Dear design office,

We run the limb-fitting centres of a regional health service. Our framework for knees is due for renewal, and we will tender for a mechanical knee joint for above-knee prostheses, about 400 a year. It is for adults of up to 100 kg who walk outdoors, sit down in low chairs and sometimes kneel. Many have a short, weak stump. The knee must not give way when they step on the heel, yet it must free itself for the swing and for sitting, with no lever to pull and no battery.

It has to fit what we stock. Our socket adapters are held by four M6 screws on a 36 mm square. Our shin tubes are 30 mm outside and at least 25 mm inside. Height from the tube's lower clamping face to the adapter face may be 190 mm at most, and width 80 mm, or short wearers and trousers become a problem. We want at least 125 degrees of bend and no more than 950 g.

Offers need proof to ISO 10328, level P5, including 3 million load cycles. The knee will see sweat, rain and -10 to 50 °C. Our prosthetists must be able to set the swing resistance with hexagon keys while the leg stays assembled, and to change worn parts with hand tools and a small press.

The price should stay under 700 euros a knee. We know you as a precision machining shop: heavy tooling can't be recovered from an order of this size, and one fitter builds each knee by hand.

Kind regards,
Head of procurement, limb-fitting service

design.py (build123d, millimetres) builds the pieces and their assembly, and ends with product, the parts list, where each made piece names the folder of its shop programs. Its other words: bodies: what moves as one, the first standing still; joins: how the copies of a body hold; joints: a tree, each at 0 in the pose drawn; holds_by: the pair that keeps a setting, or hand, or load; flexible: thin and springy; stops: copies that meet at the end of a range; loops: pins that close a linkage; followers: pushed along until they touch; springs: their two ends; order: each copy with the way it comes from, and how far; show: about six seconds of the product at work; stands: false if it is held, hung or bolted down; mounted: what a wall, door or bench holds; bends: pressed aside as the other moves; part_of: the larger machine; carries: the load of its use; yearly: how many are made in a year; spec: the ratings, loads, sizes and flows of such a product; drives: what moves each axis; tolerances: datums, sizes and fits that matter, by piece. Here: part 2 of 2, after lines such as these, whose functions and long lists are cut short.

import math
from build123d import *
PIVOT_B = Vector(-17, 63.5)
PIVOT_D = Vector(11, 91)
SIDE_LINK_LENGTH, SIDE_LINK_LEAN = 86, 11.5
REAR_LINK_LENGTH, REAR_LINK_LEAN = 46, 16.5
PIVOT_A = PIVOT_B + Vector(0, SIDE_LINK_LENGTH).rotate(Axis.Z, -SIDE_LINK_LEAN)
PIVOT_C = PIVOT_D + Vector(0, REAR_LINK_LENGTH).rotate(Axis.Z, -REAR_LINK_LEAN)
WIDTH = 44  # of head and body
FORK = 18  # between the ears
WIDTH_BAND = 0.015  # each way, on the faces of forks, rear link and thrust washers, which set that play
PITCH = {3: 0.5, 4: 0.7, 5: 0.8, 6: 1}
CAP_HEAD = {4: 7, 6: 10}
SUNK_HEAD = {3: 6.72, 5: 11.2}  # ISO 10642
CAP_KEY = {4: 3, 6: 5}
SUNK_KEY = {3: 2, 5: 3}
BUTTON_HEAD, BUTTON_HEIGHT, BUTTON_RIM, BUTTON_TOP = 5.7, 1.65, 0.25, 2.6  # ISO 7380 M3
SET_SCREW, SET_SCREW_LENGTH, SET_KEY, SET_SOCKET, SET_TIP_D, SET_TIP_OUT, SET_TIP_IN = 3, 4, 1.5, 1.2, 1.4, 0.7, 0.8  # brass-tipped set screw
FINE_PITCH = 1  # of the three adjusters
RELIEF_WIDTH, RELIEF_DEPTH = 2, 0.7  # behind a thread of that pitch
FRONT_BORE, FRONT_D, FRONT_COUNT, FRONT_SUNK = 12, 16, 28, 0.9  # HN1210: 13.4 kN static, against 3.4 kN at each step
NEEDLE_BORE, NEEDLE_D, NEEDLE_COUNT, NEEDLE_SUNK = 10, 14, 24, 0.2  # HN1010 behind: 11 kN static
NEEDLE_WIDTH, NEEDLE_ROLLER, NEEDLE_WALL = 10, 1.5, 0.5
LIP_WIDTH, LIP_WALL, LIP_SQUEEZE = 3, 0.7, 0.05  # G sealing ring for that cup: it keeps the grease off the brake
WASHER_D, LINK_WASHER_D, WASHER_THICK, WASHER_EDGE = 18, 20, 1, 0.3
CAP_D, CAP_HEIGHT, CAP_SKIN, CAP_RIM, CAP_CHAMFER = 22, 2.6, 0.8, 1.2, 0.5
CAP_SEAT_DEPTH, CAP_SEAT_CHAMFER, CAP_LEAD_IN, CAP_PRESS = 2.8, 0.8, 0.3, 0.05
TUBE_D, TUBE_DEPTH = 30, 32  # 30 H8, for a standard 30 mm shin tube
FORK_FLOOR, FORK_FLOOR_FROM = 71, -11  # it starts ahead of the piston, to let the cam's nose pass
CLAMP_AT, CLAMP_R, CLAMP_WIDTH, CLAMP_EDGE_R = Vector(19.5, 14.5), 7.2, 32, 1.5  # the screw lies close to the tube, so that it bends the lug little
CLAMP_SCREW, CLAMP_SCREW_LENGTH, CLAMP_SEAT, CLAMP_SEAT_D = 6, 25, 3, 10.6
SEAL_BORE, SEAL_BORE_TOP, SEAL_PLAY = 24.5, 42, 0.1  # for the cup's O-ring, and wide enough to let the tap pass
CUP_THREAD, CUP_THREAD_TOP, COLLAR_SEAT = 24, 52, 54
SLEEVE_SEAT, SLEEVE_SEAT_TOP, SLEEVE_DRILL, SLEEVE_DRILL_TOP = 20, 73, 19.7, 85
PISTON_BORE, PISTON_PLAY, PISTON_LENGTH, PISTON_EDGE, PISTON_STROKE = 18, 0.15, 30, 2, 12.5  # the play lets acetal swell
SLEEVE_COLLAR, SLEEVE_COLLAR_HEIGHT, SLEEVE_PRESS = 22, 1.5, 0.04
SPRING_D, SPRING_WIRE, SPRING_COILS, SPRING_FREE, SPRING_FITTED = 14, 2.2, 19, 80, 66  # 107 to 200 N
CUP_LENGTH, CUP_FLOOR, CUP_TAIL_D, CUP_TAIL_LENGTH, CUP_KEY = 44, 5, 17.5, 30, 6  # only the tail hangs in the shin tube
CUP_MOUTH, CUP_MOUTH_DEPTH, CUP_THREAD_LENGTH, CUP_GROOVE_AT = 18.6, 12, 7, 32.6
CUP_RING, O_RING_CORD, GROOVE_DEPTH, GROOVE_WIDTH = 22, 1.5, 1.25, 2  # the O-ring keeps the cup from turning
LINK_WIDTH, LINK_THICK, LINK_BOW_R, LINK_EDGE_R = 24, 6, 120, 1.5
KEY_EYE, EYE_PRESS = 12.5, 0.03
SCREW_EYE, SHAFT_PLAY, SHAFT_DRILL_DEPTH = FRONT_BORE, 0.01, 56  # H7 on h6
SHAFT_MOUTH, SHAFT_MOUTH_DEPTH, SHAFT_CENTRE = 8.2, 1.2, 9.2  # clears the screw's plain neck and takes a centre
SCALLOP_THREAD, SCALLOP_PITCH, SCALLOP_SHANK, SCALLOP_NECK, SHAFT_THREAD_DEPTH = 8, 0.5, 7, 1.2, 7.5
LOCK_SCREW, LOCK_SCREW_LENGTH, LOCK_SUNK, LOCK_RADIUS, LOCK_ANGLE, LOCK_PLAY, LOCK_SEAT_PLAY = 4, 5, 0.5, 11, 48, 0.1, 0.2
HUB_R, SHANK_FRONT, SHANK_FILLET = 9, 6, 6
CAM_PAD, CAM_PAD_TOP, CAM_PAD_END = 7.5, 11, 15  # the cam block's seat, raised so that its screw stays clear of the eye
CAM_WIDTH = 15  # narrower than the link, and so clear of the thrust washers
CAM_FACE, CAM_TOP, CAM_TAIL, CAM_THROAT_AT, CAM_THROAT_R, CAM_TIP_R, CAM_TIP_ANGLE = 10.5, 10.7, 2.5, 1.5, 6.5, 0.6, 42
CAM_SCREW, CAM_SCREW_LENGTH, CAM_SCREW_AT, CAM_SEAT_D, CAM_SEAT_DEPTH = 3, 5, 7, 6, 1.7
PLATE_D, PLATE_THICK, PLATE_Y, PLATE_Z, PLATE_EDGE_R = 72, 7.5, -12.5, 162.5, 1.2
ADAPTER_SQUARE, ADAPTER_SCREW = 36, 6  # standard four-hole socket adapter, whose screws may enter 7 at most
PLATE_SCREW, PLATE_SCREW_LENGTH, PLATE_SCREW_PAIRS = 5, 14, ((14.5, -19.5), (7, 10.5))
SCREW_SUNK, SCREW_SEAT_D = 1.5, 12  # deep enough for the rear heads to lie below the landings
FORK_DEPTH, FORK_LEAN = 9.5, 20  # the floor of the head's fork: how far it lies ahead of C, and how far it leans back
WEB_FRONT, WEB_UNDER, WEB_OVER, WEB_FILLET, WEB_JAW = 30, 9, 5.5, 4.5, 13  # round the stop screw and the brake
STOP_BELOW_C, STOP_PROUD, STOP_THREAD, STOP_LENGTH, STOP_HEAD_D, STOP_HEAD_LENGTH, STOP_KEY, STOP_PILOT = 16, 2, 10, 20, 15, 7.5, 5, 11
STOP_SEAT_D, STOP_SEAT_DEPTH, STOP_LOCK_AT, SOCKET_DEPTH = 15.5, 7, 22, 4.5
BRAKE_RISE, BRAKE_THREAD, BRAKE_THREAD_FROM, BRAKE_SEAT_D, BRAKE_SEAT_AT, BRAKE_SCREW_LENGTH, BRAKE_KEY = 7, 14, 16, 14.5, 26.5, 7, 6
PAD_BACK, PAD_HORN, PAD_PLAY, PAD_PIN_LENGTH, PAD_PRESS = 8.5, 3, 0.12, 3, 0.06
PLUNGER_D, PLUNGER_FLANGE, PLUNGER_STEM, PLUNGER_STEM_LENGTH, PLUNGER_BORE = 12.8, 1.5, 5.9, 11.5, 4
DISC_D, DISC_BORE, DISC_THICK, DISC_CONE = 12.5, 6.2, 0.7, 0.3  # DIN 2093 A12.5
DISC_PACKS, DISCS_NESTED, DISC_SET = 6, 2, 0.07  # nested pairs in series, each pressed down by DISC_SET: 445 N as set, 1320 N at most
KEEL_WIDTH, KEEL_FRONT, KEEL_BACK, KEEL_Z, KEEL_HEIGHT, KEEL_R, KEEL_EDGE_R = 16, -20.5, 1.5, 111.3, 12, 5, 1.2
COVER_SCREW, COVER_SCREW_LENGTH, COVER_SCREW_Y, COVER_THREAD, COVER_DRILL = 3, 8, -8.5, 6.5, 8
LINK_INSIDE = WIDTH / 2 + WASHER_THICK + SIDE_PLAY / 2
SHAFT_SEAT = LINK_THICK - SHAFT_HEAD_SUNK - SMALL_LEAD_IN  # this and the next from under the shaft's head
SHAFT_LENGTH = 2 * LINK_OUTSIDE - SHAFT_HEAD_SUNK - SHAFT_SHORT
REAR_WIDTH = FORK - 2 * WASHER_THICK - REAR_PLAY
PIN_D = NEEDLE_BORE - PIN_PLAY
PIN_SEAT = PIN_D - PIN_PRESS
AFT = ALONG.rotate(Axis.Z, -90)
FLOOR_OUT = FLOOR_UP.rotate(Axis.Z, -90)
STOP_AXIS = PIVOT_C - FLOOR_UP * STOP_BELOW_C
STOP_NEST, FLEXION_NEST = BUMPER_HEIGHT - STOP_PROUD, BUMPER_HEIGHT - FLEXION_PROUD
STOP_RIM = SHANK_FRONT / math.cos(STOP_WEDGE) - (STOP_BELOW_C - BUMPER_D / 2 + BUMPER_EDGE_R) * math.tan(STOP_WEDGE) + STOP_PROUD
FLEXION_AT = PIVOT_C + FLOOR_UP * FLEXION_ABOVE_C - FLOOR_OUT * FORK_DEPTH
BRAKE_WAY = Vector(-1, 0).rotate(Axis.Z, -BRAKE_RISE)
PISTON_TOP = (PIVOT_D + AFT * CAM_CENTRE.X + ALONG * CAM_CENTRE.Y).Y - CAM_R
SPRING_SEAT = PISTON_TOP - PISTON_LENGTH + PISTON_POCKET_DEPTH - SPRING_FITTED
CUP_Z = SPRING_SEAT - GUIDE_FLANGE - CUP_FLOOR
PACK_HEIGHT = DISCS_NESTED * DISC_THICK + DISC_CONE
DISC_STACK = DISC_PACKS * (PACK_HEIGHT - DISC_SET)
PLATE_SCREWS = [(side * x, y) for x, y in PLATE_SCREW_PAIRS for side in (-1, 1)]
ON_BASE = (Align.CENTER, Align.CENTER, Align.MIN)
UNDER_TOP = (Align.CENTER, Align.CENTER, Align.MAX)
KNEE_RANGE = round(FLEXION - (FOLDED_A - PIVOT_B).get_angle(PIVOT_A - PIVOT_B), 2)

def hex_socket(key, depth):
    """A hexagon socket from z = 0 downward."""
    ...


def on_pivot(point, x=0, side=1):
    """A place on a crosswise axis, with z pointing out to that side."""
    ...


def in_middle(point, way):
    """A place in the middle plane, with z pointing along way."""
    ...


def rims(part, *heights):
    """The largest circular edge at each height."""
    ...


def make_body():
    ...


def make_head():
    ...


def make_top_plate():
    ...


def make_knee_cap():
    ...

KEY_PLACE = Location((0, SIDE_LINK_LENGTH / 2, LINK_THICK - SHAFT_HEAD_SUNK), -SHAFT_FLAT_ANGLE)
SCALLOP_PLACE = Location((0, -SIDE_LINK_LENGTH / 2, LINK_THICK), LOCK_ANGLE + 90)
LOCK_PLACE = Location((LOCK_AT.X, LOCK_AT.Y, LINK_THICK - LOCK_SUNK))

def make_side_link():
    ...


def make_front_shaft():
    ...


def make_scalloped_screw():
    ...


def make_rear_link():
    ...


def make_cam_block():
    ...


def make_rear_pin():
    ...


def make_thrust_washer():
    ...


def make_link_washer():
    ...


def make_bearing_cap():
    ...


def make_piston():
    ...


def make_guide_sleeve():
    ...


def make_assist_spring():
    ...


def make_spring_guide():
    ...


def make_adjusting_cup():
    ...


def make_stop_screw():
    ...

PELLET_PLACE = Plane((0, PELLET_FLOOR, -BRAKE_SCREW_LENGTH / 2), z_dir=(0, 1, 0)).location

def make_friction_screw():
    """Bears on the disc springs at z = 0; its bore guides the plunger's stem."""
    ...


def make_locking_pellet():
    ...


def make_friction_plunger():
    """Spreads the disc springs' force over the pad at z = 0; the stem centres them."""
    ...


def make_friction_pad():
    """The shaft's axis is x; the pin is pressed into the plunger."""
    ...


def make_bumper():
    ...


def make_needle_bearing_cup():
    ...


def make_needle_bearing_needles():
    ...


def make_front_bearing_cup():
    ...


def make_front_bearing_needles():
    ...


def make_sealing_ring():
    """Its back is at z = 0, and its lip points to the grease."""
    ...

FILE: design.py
def make_disc_spring():
    with BuildPart() as disc:
        with BuildSketch(Plane.XZ):
            Polygon((DISC_D / 2, 0), (DISC_D / 2, DISC_THICK), (DISC_BORE / 2, DISC_THICK + DISC_CONE), (DISC_BORE / 2, DISC_CONE), align=None)
        revolve(axis=Axis.Z)
    return disc.part


def make_cup_o_ring():
    with BuildPart() as ring:
        Torus((CUP_RING + O_RING_CORD) / 2, O_RING_CORD / 2)
    return ring.part


def cap_screw(size, length):
    """ISO 4762."""
    with BuildPart() as screw:
        Cylinder(CAP_HEAD[size] / 2, size, align=ON_BASE)
        Cylinder(size / 2, length, align=UNDER_TOP)
        chamfer(rims(screw, size, -length), size / 10)
        with Locations((0, 0, size)):
            add(hex_socket(CAP_KEY[size], 0.55 * size), mode=Mode.SUBTRACT)
    return screw.part


def sunk_screw(size, length):
    """ISO 10642."""
    with BuildPart() as screw:
        Cone(size / 2, SUNK_HEAD[size] / 2, (SUNK_HEAD[size] - size) / 2, align=UNDER_TOP)
        Cylinder(size / 2, length, align=UNDER_TOP)
        chamfer(rims(screw, -length), size / 10)
        add(hex_socket(SUNK_KEY[size], 0.44 * size), mode=Mode.SUBTRACT)
    return screw.part


def make_clamp_screw():
    return cap_screw(CLAMP_SCREW, CLAMP_SCREW_LENGTH)


def make_lock_screw():
    return cap_screw(LOCK_SCREW, LOCK_SCREW_LENGTH)


def make_plate_screw():
    return sunk_screw(PLATE_SCREW, PLATE_SCREW_LENGTH)


def make_cam_screw():
    """ISO 7380."""
    with BuildPart() as screw:
        with BuildSketch(Plane.XZ):
            with BuildLine():
                RadiusArc((BUTTON_HEAD / 2, BUTTON_RIM), (BUTTON_TOP / 2, BUTTON_HEIGHT), -BUTTON_HEAD / 2)
                Polyline((BUTTON_TOP / 2, BUTTON_HEIGHT), (0, BUTTON_HEIGHT), (0, 0), (BUTTON_HEAD / 2, 0), (BUTTON_HEAD / 2, BUTTON_RIM))
            make_face()
        revolve(axis=Axis.Z)
        Cylinder(CAM_SCREW / 2, CAM_SCREW_LENGTH, align=UNDER_TOP)
        chamfer(rims(screw, -CAM_SCREW_LENGTH), CAM_SCREW / 10)
        with Locations((0, 0, BUTTON_HEIGHT)):
            add(hex_socket(SUNK_KEY[CAM_SCREW], 0.35 * CAM_SCREW), mode=Mode.SUBTRACT)
    return screw.part


def make_knee_cap_screw():
    return sunk_screw(COVER_SCREW, COVER_SCREW_LENGTH)


def make_stop_lock_screw():
    with BuildPart() as screw:
        with Locations((0, 0, SET_TIP_OUT)):
            Cylinder(SET_SCREW / 2, SET_SCREW_LENGTH - SET_TIP_OUT, align=ON_BASE)
            chamfer(screw.edges().filter_by(GeomType.CIRCLE), 0.6 * PITCH[SET_SCREW])
            Cylinder(SET_TIP_D / 2, SET_TIP_IN, align=ON_BASE, mode=Mode.SUBTRACT)
        with Locations((0, 0, SET_SCREW_LENGTH)):
            add(hex_socket(SET_KEY, SET_SOCKET), mode=Mode.SUBTRACT)
    return screw.part


def make_stop_lock_tip():
    with BuildPart() as tip:
        Cylinder(SET_TIP_D / 2, SET_TIP_OUT + SET_TIP_IN, align=ON_BASE)
        chamfer(rims(tip, 0), 0.08 * SET_TIP_D)
    return tip.part


if __name__ == "__main__":
    sides, flipped = (1, -1), Rot(180, 0, 0)
    middle = on_pivot((PIVOT_A + PIVOT_B) / 2) * Rot(0, 0, -SIDE_LINK_LEAN)
    links = [middle * turn * Pos(0, 0, LINK_INSIDE) for turn in (Rot(0, 0, 0), flipped)]  # one piece, turned end for end
    rear = on_pivot(PIVOT_D) * Rot(0, 0, -REAR_LINK_LEAN)
    brake = in_middle(PIVOT_A, BRAKE_WAY)
    stop = in_middle(STOP_AXIS - FLOOR_OUT * STOP_RIM, FLOOR_OUT)
    stop_lock = on_pivot(STOP_AXIS - FLOOR_OUT * STOP_LOCK_AT, STOP_THREAD / 2)
    stack = brake * Pos(0, 0, PAD_BACK + PLUNGER_FLANGE)
    pack_step = (DISC_STACK + 2 * DISC_SET - PACK_HEIGHT) / (DISC_PACKS - 1)
    discs = [
        Pos(0, 0, k * pack_step - DISC_SET + n * DISC_THICK) * (Pos(0, 0, DISC_THICK + DISC_CONE) * flipped if k % 2 else Pos())
        for k in range(DISC_PACKS) for n in range(DISCS_NESTED)
    ]
    brake_screw = stack * Pos(0, 0, DISC_STACK) * flipped
    front_axes, rear_axes = (PIVOT_B, PIVOT_A), (PIVOT_D, PIVOT_C)
    needle_x, front_x = FORK / 2 + NEEDLE_SUNK + NEEDLE_WIDTH / 2, WIDTH / 2 - FRONT_SUNK - NEEDLE_WIDTH / 2

    side_link, front_shaft, scalloped_screw, lock_screw = make_side_link(), make_front_shaft(), make_scalloped_screw(), make_lock_screw()
    front_cup, front_needles, link_washer, sealing_ring = make_front_bearing_cup(), make_front_bearing_needles(), make_link_washer(), make_sealing_ring()
    needle_cup, needles, washer = make_needle_bearing_cup(), make_needle_bearing_needles(), make_thrust_washer()
    rear_pin, bearing_cap = make_rear_pin(), make_bearing_cap()
    bumper, disc_spring, plate_screw = make_bumper(), make_disc_spring(), make_plate_screw()

    assembly = Compound(children=[
        make_body(),  # Body-1
        on_pivot(CLAMP_AT, CLAMP_WIDTH / 2 - CLAMP_SEAT) * make_clamp_screw(),  # Clamp screw-1
        Pos(0, 0, COLLAR_SEAT) * make_guide_sleeve(),  # Guide sleeve-1
        Pos(0, 0, PISTON_TOP - PISTON_LENGTH) * make_piston(),  # Piston-1
        Pos(0, 0, SPRING_SEAT) * make_assist_spring(),  # Assist spring-1
        Pos(0, 0, SPRING_SEAT) * make_spring_guide(),  # Spring guide-1
        Pos(0, 0, CUP_Z) * make_adjusting_cup(),  # Adjusting cup-1
        Pos(0, 0, CUP_Z + CUP_GROOVE_AT) * make_cup_o_ring(),  # Cup O-ring-1
        make_head(),  # Head-1
        Pos(0, PLATE_Y, PLATE_Z) * make_top_plate(),  # Top plate-1
        *[Pos(x, y, PLATE_Z + PLATE_THICK - SCREW_SUNK) * plate_screw for x, y in PLATE_SCREWS],  # Plate screw
        make_knee_cap(),  # Knee cap-1
        Pos(0, COVER_SCREW_Y, KEEL_Z) * flipped * make_knee_cap_screw(),  # Knee cap screw-1
        stop * make_stop_screw(),  # Stop screw-1
        stop * Pos(0, 0, -STOP_NEST) * bumper,  # Bumper-1
        in_middle(FLEXION_AT, FLOOR_OUT) * Pos(0, 0, -FLEXION_NEST) * bumper,  # Bumper-2
        stop_lock * make_stop_lock_screw(),  # Stop lock screw-1
        stop_lock * make_stop_lock_tip(),  # Stop lock tip-1
        brake * make_friction_pad(),  # Friction pad-1
        brake * Pos(0, 0, PAD_BACK) * make_friction_plunger(),  # Friction plunger-1
        *[stack * place * disc_spring for place in discs],  # Disc spring
        brake_screw * make_friction_screw(),  # Friction screw-1
        brake_screw * PELLET_PLACE * make_locking_pellet(),  # Locking pellet-1
        *[place * side_link for place in links],  # Side link
        *[place * KEY_PLACE * front_shaft for place in links],  # Front shaft
        *[place * SCALLOP_PLACE * scalloped_screw for place in links],  # Scalloped screw
        *[place * LOCK_PLACE * lock_screw for place in links],  # Lock screw
        *[on_pivot(axis, front_x, side) * front_cup for axis in front_axes for side in sides],  # Front bearing cup
        *[on_pivot(axis, front_x, side) * front_needles for axis in front_axes for side in sides],  # Front bearing needles
        *[on_pivot(axis, WIDTH / 2, side) * link_washer for axis in front_axes for side in sides],  # Link washer
        *[on_pivot(PIVOT_A, front_x - NEEDLE_WIDTH / 2 - LIP_WIDTH, side) * sealing_ring for side in sides],  # Sealing ring
        rear * make_rear_link(),  # Rear link-1
        rear * make_cam_block(),  # Cam block-1
        rear * Pos(CAM_SEAT_DEPTH - CAM_FACE, CAM_SCREW_AT, 0) * Rot(0, -90, 0) * make_cam_screw(),  # Cam screw-1
        *[on_pivot(axis) * rear_pin for axis in rear_axes],  # Rear pin
        *[on_pivot(axis, REAR_WIDTH / 2, side) * washer for axis in rear_axes for side in sides],  # Thrust washer
        *[on_pivot(axis, needle_x, side) * needle_cup for axis in rear_axes for side in sides],  # Needle bearing cup
        *[on_pivot(axis, needle_x, side) * needles for axis in rear_axes for side in sides],  # Needle bearing needles
        *[on_pivot(axis, WIDTH / 2 - CAP_SEAT_DEPTH, side) * bearing_cap for axis in rear_axes for side in sides],  # Bearing cap
    ])


def copies(name, *numbers):
    return [f"{name}-{n}" for n in numbers]


def at(point):
    return [0, point.X, point.Y]


def made(name, material, finish, **more):
    return {name: {"folder": name.lower().replace(" ", "_"), "material": material, "finish": finish, **more}}


def thread(male, d, pitch, start, end):
    return {"male": male, "d": d, "pitch": pitch, "from": list(start), "to": list(end)}


def put(names, way, travel):
    return {"put": [names] if isinstance(names, str) else names, "from": list(way), "travel": travel}


def front_bearing(n, way):
    return [put([f"Front bearing cup-{n}", f"Front bearing needles-{n}"], way, 15), put(f"Link washer-{n}", way, 5)]


def fork_flanks(pivot):
    return [{"at": [side * FORK / 2, pivot.X + WASHER_D / 2, pivot.Y], "place": WIDTH_BAND} for side in (1, -1)]


ALLOY, SATIN_BLACK, BRIGHT = "aluminium 7075-T6", "black anodised", "stainless steel"
NEEDLE_BEARING = f"full-complement drawn cup needle bearing HN1010, {NEEDLE_BORE} x {NEEDLE_D} x {NEEDLE_WIDTH}"
FRONT_BEARING = f"full-complement drawn cup needle bearing HN1210, {FRONT_BORE} x {FRONT_D} x {NEEDLE_WIDTH}"
BRASS_TIPPED = f"set screw with brass tip M{SET_SCREW} x {SET_SCREW_LENGTH}, socket {SET_KEY}"
LEFT, RIGHT, FRONT, ABOVE, BELOW = (1, 0, 0), (-1, 0, 0), (0, -1, 0), (0, 0, 1), (0, 0, -1)
BEFORE_LINK, BEHIND_FLOOR, BEFORE_BRAKE = at(-AFT), at(FLOOR_OUT), at(BRAKE_WAY)
DISC_SPRINGS = copies("Disc spring", *range(1, DISC_PACKS * DISCS_NESTED + 1))

product = {
    "name": "Four-bar prosthetic knee joint",
    "yearly": 400,
    "pieces": {
        **made("Body", ALLOY, SATIN_BLACK, threads=[thread(False, CUP_THREAD, FINE_PITCH, (0, 0, SEAL_BORE_TOP), (0, 0, CUP_THREAD_TOP))]),
        **made("Head", ALLOY, SATIN_BLACK, threads=[
            thread(False, STOP_THREAD, FINE_PITCH, at(STOP_AXIS - FLOOR_OUT * (FORK_DEPTH + STOP_SEAT_DEPTH)), at(STOP_AXIS - FLOOR_OUT * WEB_FRONT)),
            thread(False, BRAKE_THREAD, FINE_PITCH, at(PIVOT_A + BRAKE_WAY * BRAKE_SEAT_AT), at(PIVOT_A + BRAKE_WAY * BRAKE_THREAD_FROM)),
        ]),
        **made("Top plate", ALLOY, SATIN_BLACK),
        **made("Side link", ALLOY, SATIN_BLACK),
        **made("Rear link", ALLOY, SATIN_BLACK),
        **made("Knee cap", "ABS", "#0b0b0d plastic"),
        **made("Cam block", "stainless steel 420", BRIGHT),
        **made("Front shaft", "case-hardening steel 16MnCr5", "nickel", threads=[thread(False, SCALLOP_THREAD, SCALLOP_PITCH, (0, 0, SHAFT_MOUTH_DEPTH - SHAFT_LENGTH), (0, 0, SHAFT_THREAD_DEPTH - SHAFT_LENGTH))]),
        **made("Scalloped screw", "stainless steel 303", BRIGHT, threads=[thread(True, SCALLOP_THREAD, SCALLOP_PITCH, (0, 0, -SCALLOP_SHANK), (0, 0, -SCALLOP_NECK))]),
        **made("Rear pin", "bearing steel 100Cr6", "bright steel"),
        **made("Thrust washer", "acetal (POM)", "white plastic"),
        **made("Link washer", "acetal (POM)", "black plastic"),
        **made("Bearing cap", "stainless steel 303", BRIGHT),
        **made("Piston", "acetal (POM)", "white plastic"),
        **made("Guide sleeve", "brass C360", "brass"),
        **made("Assist spring", "spring steel", "zinc steel"),
        **made("Spring guide", "acetal (POM)", "white plastic"),
        **made("Adjusting cup", "aluminium 6061-T6", "aluminium", threads=[thread(True, CUP_THREAD, FINE_PITCH, (0, 0, CUP_LENGTH), (0, 0, CUP_LENGTH - CUP_THREAD_LENGTH))]),
        **made("Stop screw", "stainless steel 303", BRIGHT, threads=[thread(True, STOP_THREAD, FINE_PITCH, (0, 0, -STOP_LENGTH), (0, 0, -STOP_HEAD_LENGTH - RELIEF_WIDTH))]),
        **made("Friction screw", "stainless steel 303", BRIGHT, threads=[thread(True, BRAKE_THREAD, FINE_PITCH, (0, 0, 0), (0, 0, -BRAKE_SCREW_LENGTH))]),
        **made("Locking pellet", "PA6", "white plastic"),
        **made("Friction plunger", "stainless steel 303", BRIGHT),
        **made("Friction pad", "phenolic laminate", "#6b4423 plastic"),
        **made("Bumper", "TPU", "black rubber"),
        "Front bearing cup": {"bought": FRONT_BEARING, "material": "case-hardened sheet steel", "finish": "bright steel", "grams": 2.2},
        "Front bearing needles": {"bought": FRONT_BEARING, "material": "bearing steel 100Cr6", "finish": "bright steel", "grams": 3.1},
        "Sealing ring": {"bought": f"lip sealing ring for needle bearings G {FRONT_BORE} x {FRONT_D} x {LIP_WIDTH}", "material": "rubber NBR", "finish": "black rubber", "grams": 0.6},
        "Needle bearing cup": {"bought": NEEDLE_BEARING, "material": "case-hardened sheet steel", "finish": "bright steel", "grams": 1.9},
        "Needle bearing needles": {"bought": NEEDLE_BEARING, "material": "bearing steel 100Cr6", "finish": "bright steel", "grams": 2.7},
        "Disc spring": {"bought": f"disc spring DIN 2093 A, {DISC_D} x {DISC_BORE} x {DISC_THICK}, 660 N", "material": "spring steel 51CrV4", "finish": "phosphated, dark grey", "grams": 0.51, "flexible": True},
        "Cup O-ring": {"bought": f"ORING {CUP_RING}x{O_RING_CORD}", "material": "rubber NBR"},
        "Clamp screw": {"bought": f"ISO4762 M{CLAMP_SCREW}x{CLAMP_SCREW_LENGTH}", "finish": "nickel"},  # class 12.9, for 12 to 15 N m
        # Lock, plate and cam screws go in with thread lock
        "Lock screw": {"bought": f"ISO4762 M{LOCK_SCREW}x{LOCK_SCREW_LENGTH}", "finish": BRIGHT},  # its head stands in a notch of the scalloped screw
        "Plate screw": {"bought": f"ISO10642 M{PLATE_SCREW}x{PLATE_SCREW_LENGTH}", "finish": "zinc steel"},  # class 10.9, for the flexion stop's load
        "Cam screw": {"bought": f"ISO7380 M{CAM_SCREW}x{CAM_SCREW_LENGTH}", "finish": BRIGHT},
        "Knee cap screw": {"bought": f"ISO10642 M{COVER_SCREW}x{COVER_SCREW_LENGTH}", "finish": BRIGHT},
        "Stop lock screw": {"bought": BRASS_TIPPED, "material": "steel, 45H", "finish": "black steel", "grams": 0.12, "threads": [thread(True, SET_SCREW, PITCH[SET_SCREW], (0, 0, SET_TIP_OUT), (0, 0, SET_SCREW_LENGTH))]},
        "Stop lock tip": {"bought": BRASS_TIPPED, "material": "brass", "finish": "brass", "grams": 0.02},
    },
    "bodies": {
        "shin": ["Body-1"],
        "side links": [copy for name in ("Side link", "Front shaft", "Scalloped screw", "Lock screw") for copy in copies(name, 1, 2)] + copies("Front bearing needles", 1, 2, 3, 4),
        "head": [
            "Head-1", "Top plate-1", *copies("Plate screw", 1, 2, 3, 4), "Knee cap-1", "Knee cap screw-1", "Stop screw-1", *copies("Bumper", 1, 2), "Stop lock screw-1", "Stop lock tip-1",
            "Friction pad-1", "Friction plunger-1", *DISC_SPRINGS, "Friction screw-1", "Locking pellet-1",
            *copies("Front bearing cup", 3, 4), *copies("Link washer", 3, 4), *copies("Sealing ring", 1, 2), *copies("Needle bearing cup", 3, 4), *copies("Bearing cap", 3, 4),
        ],
        "rear link": [
            "Rear link-1", "Cam block-1", "Cam screw-1", *copies("Rear pin", 1, 2),
            *copies("Thrust washer", 1, 2, 3, 4), *copies("Needle bearing needles", 1, 2, 3, 4),
        ],
        "piston": ["Piston-1", "Assist spring-1"],
    },
    "joins": [
        ["Guide sleeve-1", "Body-1", "press"], ["Bumper-1", "Stop screw-1", "snap"], ["Bumper-2", "Head-1", "press"],
        ["Locking pellet-1", "Friction screw-1", "press"], ["Friction pad-1", "Friction plunger-1", "press"],
        *[[f"Front shaft-{n}", f"Side link-{n}", "press"] for n in (1, 2)],
        *[[copy, "Rear link-1", "press"] for copy in copies("Rear pin", 1, 2) + copies("Thrust washer", 1, 2, 3, 4)],
        *[[ring, "Head-1", "press"] for ring in copies("Sealing ring", 1, 2)],
        *[
            [copy, seat, "press"] for name in ("Front bearing cup", "Link washer", "Needle bearing cup", "Bearing cap")
            for seat, numbers in (("Body-1", (1, 2)), ("Head-1", (3, 4))) for copy in copies(name, *numbers)
        ],
    ],
    # The knee is meant to swing: the wearer's thigh and weight move it, and the brake only damps it
    # The loop holds the lower front hinge to -16 to 24 degrees and the lower rear to 0 to 64; the round piston may also turn
    "joints": [
        {"name": "lower front", "type": "hinge", "on": "shin", "moves": "side links", "at": at(PIVOT_B), "axis": [1, 0, 0]},
        {"name": "knee", "type": "hinge", "on": "side links", "moves": "head", "at": at(PIVOT_A), "axis": [-1, 0, 0], "range": [0, KNEE_RANGE], "holds_by": "load"},
        {"name": "lower rear", "type": "hinge", "on": "shin", "moves": "rear link", "at": at(PIVOT_D), "axis": [1, 0, 0]},
        {"name": "assist", "type": "slide", "on": "shin", "moves": "piston", "at": [0, 0, FORK_FLOOR], "axis": [0, 0, 1], "range": [-PISTON_STROKE, 0]},
    ],
    "drives": [],  # passive: the wearer moves it
    "loops": [{"between": ["rear link", "head"], "at": at(PIVOT_C), "axis": [1, 0, 0]}],
    "followers": [{"joint": "assist", "between": ["Piston-1", "Cam block-1"], "toward": 1}],
    "springs": [{"copy": "Assist spring-1", "from": ["shin", [0, 0, SPRING_SEAT]], "to": ["piston", [0, 0, SPRING_SEAT + SPRING_FITTED]]}],
    # The swing ends where the links come parallel, slowed by the brake; past that the lock seats on the extension bumper, which cushions each heel strike
    # The flexion bumper takes the last 5 degrees before the top plate lands on the body's horns
    "stops": [{"joint": "knee", "at": 0, "between": ["Bumper-1", "Rear link-1"]}, {"joint": "knee", "at": KNEE_RANGE, "between": ["Top plate-1", "Body-1"]}],
    "bends": [["Bumper-2", "Rear link-1"]],
    "order": [
        {"put": ["Body-1"]},
        put("Guide sleeve-1", BELOW, 75),
        *front_bearing(1, LEFT), *front_bearing(2, RIGHT),
        put(["Needle bearing cup-1", "Needle bearing needles-1"], LEFT, 15), put(["Needle bearing cup-2", "Needle bearing needles-2"], RIGHT, 15),
        {"group": "rear link", "steps": [
            {"put": ["Rear link-1"]}, put("Cam block-1", BEFORE_LINK, 10), put("Cam screw-1", BEFORE_LINK, 25),
            put(copies("Thrust washer", 1, 3), LEFT, 5), put(copies("Thrust washer", 2, 4), RIGHT, 5),
        ]},
        put("@rear link", ABOVE, 30),
        put("Rear pin-1", LEFT, 45), put("Bearing cap-1", LEFT, 5), put("Bearing cap-2", RIGHT, 5),
        {"group": "left link", "steps": [{"put": ["Side link-1"]}, put("Front shaft-1", LEFT, 65)]},
        {"group": "brake shoe", "steps": [{"put": ["Friction pad-1"]}, put("Friction plunger-1", BEFORE_BRAKE, 5)]},
        {"group": "friction screw", "steps": [{"put": ["Friction screw-1"]}, put("Locking pellet-1", at(BRAKE_WAY.rotate(Axis.Z, 90)), 5)]},
        {"group": "head", "steps": [
            {"put": ["Head-1"]},
            put("Sealing ring-1", LEFT, 18), put("Sealing ring-2", RIGHT, 18), *front_bearing(3, LEFT), *front_bearing(4, RIGHT),
            put(["Needle bearing cup-3", "Needle bearing needles-3"], LEFT, 15), put(["Needle bearing cup-4", "Needle bearing needles-4"], RIGHT, 15),
            put("Stop screw-1", BEHIND_FLOOR, 45), put(copies("Bumper", 1, 2), BEHIND_FLOOR, 35), put(["Stop lock screw-1", "Stop lock tip-1"], LEFT, 20),
            put("@left link", LEFT, 65),
            put("@brake shoe", BEFORE_BRAKE, 30), *[put(disc, BEFORE_BRAKE, 25) for disc in DISC_SPRINGS],
            put("@friction screw", BEFORE_BRAKE, 15),
            put("Top plate-1", ABOVE, 10), put(copies("Plate screw", 1, 2, 3, 4), ABOVE, 20),
            put("Knee cap-1", FRONT, 50), put("Knee cap screw-1", BELOW, 12),
        ]},
        put("@head", BEFORE_LINK, 60),
        put("Rear pin-2", LEFT, 45), put("Bearing cap-3", LEFT, 5), put("Bearing cap-4", RIGHT, 5),
        {"group": "right link", "steps": [{"put": ["Side link-2"]}, put("Front shaft-2", RIGHT, 65)]},
        put("@right link", RIGHT, 65),
        put("Scalloped screw-1", LEFT, 15), put("Scalloped screw-2", RIGHT, 15), put("Lock screw-1", LEFT, 12), put("Lock screw-2", RIGHT, 12),
        put("Piston-1", BELOW, 90),
        {"group": "spring cup", "steps": [{"put": ["Adjusting cup-1"]}, put("Cup O-ring-1", BELOW, 40), put("Spring guide-1", ABOVE, 45), put("Assist spring-1", ABOVE, 45)]},
        put("@spring cup", BELOW, 85),
        put("Clamp screw-1", LEFT, 30),
    ],
    "show": [
        {"move": {"knee": 75}, "seconds": 1.2}, {"move": {"knee": 0}, "seconds": 1},
        {"move": {"knee": KNEE_RANGE}, "seconds": 2}, {"move": {"knee": 0}, "seconds": 1.8},
    ],
    "carries": [{"on": ["Top plate-1"], "newtons": 2240}],  # ISO 10328 P5 proof load, for a wearer of 100 kg

    "tolerances": {
        "Body": {"general": "ISO 2768-mK", "features": [
            {"at": [0, 0, TUBE_DEPTH / 2], "d": TUBE_D, "size": "H8", "ra": 1.6},
            {"at": [0, 0, (TUBE_DEPTH + SEAL_BORE_TOP) / 2], "d": SEAL_BORE, "size": "H8", "ra": 0.8},
            *fork_flanks(PIVOT_D),
        ]},
        "Head": {"general": "ISO 2768-mK", "features": fork_flanks(PIVOT_C)},
        "Side link": {"general": "ISO 2768-mK", "features": [
            {"at": [0, end * SIDE_LINK_LENGTH / 2, LINK_THICK / 2], "d": d, "size": "H7", "position": 0.02} for end, d in ((1, KEY_EYE), (-1, SCREW_EYE))
        ]},
        "Rear link": {"general": "ISO 2768-mK", "features": [
            *[{"at": [0, REAR_LINK_LENGTH / 2, side * REAR_WIDTH / 2], "place": WIDTH_BAND} for side in (1, -1)],
            *[{"at": [0, y, 0], "d": PIN_SEAT, "size": "js6"} for y in (0, REAR_LINK_LENGTH)],
        ]},
        "Rear pin": {"features": [{"at": [PIN_D / 2, 0, 0], "size": "js5", "ra": 0.2}]},
        "Front shaft": {"features": [
            {"at": [(FRONT_BORE - SHAFT_PLAY) / 2, 0, -SHAFT_LENGTH / 2], "size": "js5", "ra": 0.2}, {"at": [(KEY_EYE + EYE_PRESS) / 2, 0, -SHAFT_SEAT / 2], "size": "js5"},
        ]},
        "Cam block": {"general": "ISO 2768-mK", "features": [{"at": [-HUB_R - 0.5, CAM_PAD_TOP - 1, side * CAM_WIDTH / 2], "place": 0.05} for side in (1, -1)]},
        "Thrust washer": {"features": [{"at": [WASHER_D / 2 - 1, 0, z], "place": WIDTH_BAND} for z in (0, WASHER_THICK)]},
        "Guide sleeve": {"features": [{"at": [(SLEEVE_SEAT + SLEEVE_PRESS) / 2, 0, (FORK_FLOOR - COLLAR_SEAT) / 2], "size": "js7"}]},
        "Bearing cap": {"features": [{"at": [(CAP_D + CAP_PRESS) / 2, 0, CAP_HEIGHT / 2], "size": "js7"}]},
    },
    "stands": False,
    "mounted": ["Body-1"],
    "part_of": "above-knee prosthesis",
    "spec": {
        "grams": 780,
        "size": [PLATE_D, None, PLATE_Z + PLATE_THICK],
        "mates": [["Top plate-1", f"holes {ADAPTER_SQUARE}"]],
        "celsius": [-10, 50],
        # ISO 10328 P5 proof loads, on the heel and on the forefoot, where their lines cross the knee's height
        "loads": [
            {"on": "Top plate-1", "newtons": 2240, "way": [-0.18, 0.19, -0.96], "at": [50, PIVOT_A.X - 52, PIVOT_A.Y]},
            {"on": "Top plate-1", "newtons": 2013, "way": [-0.03, -0.11, -0.99], "at": [35, PIVOT_A.X - 72, PIVOT_A.Y]},
        ],
    },
}
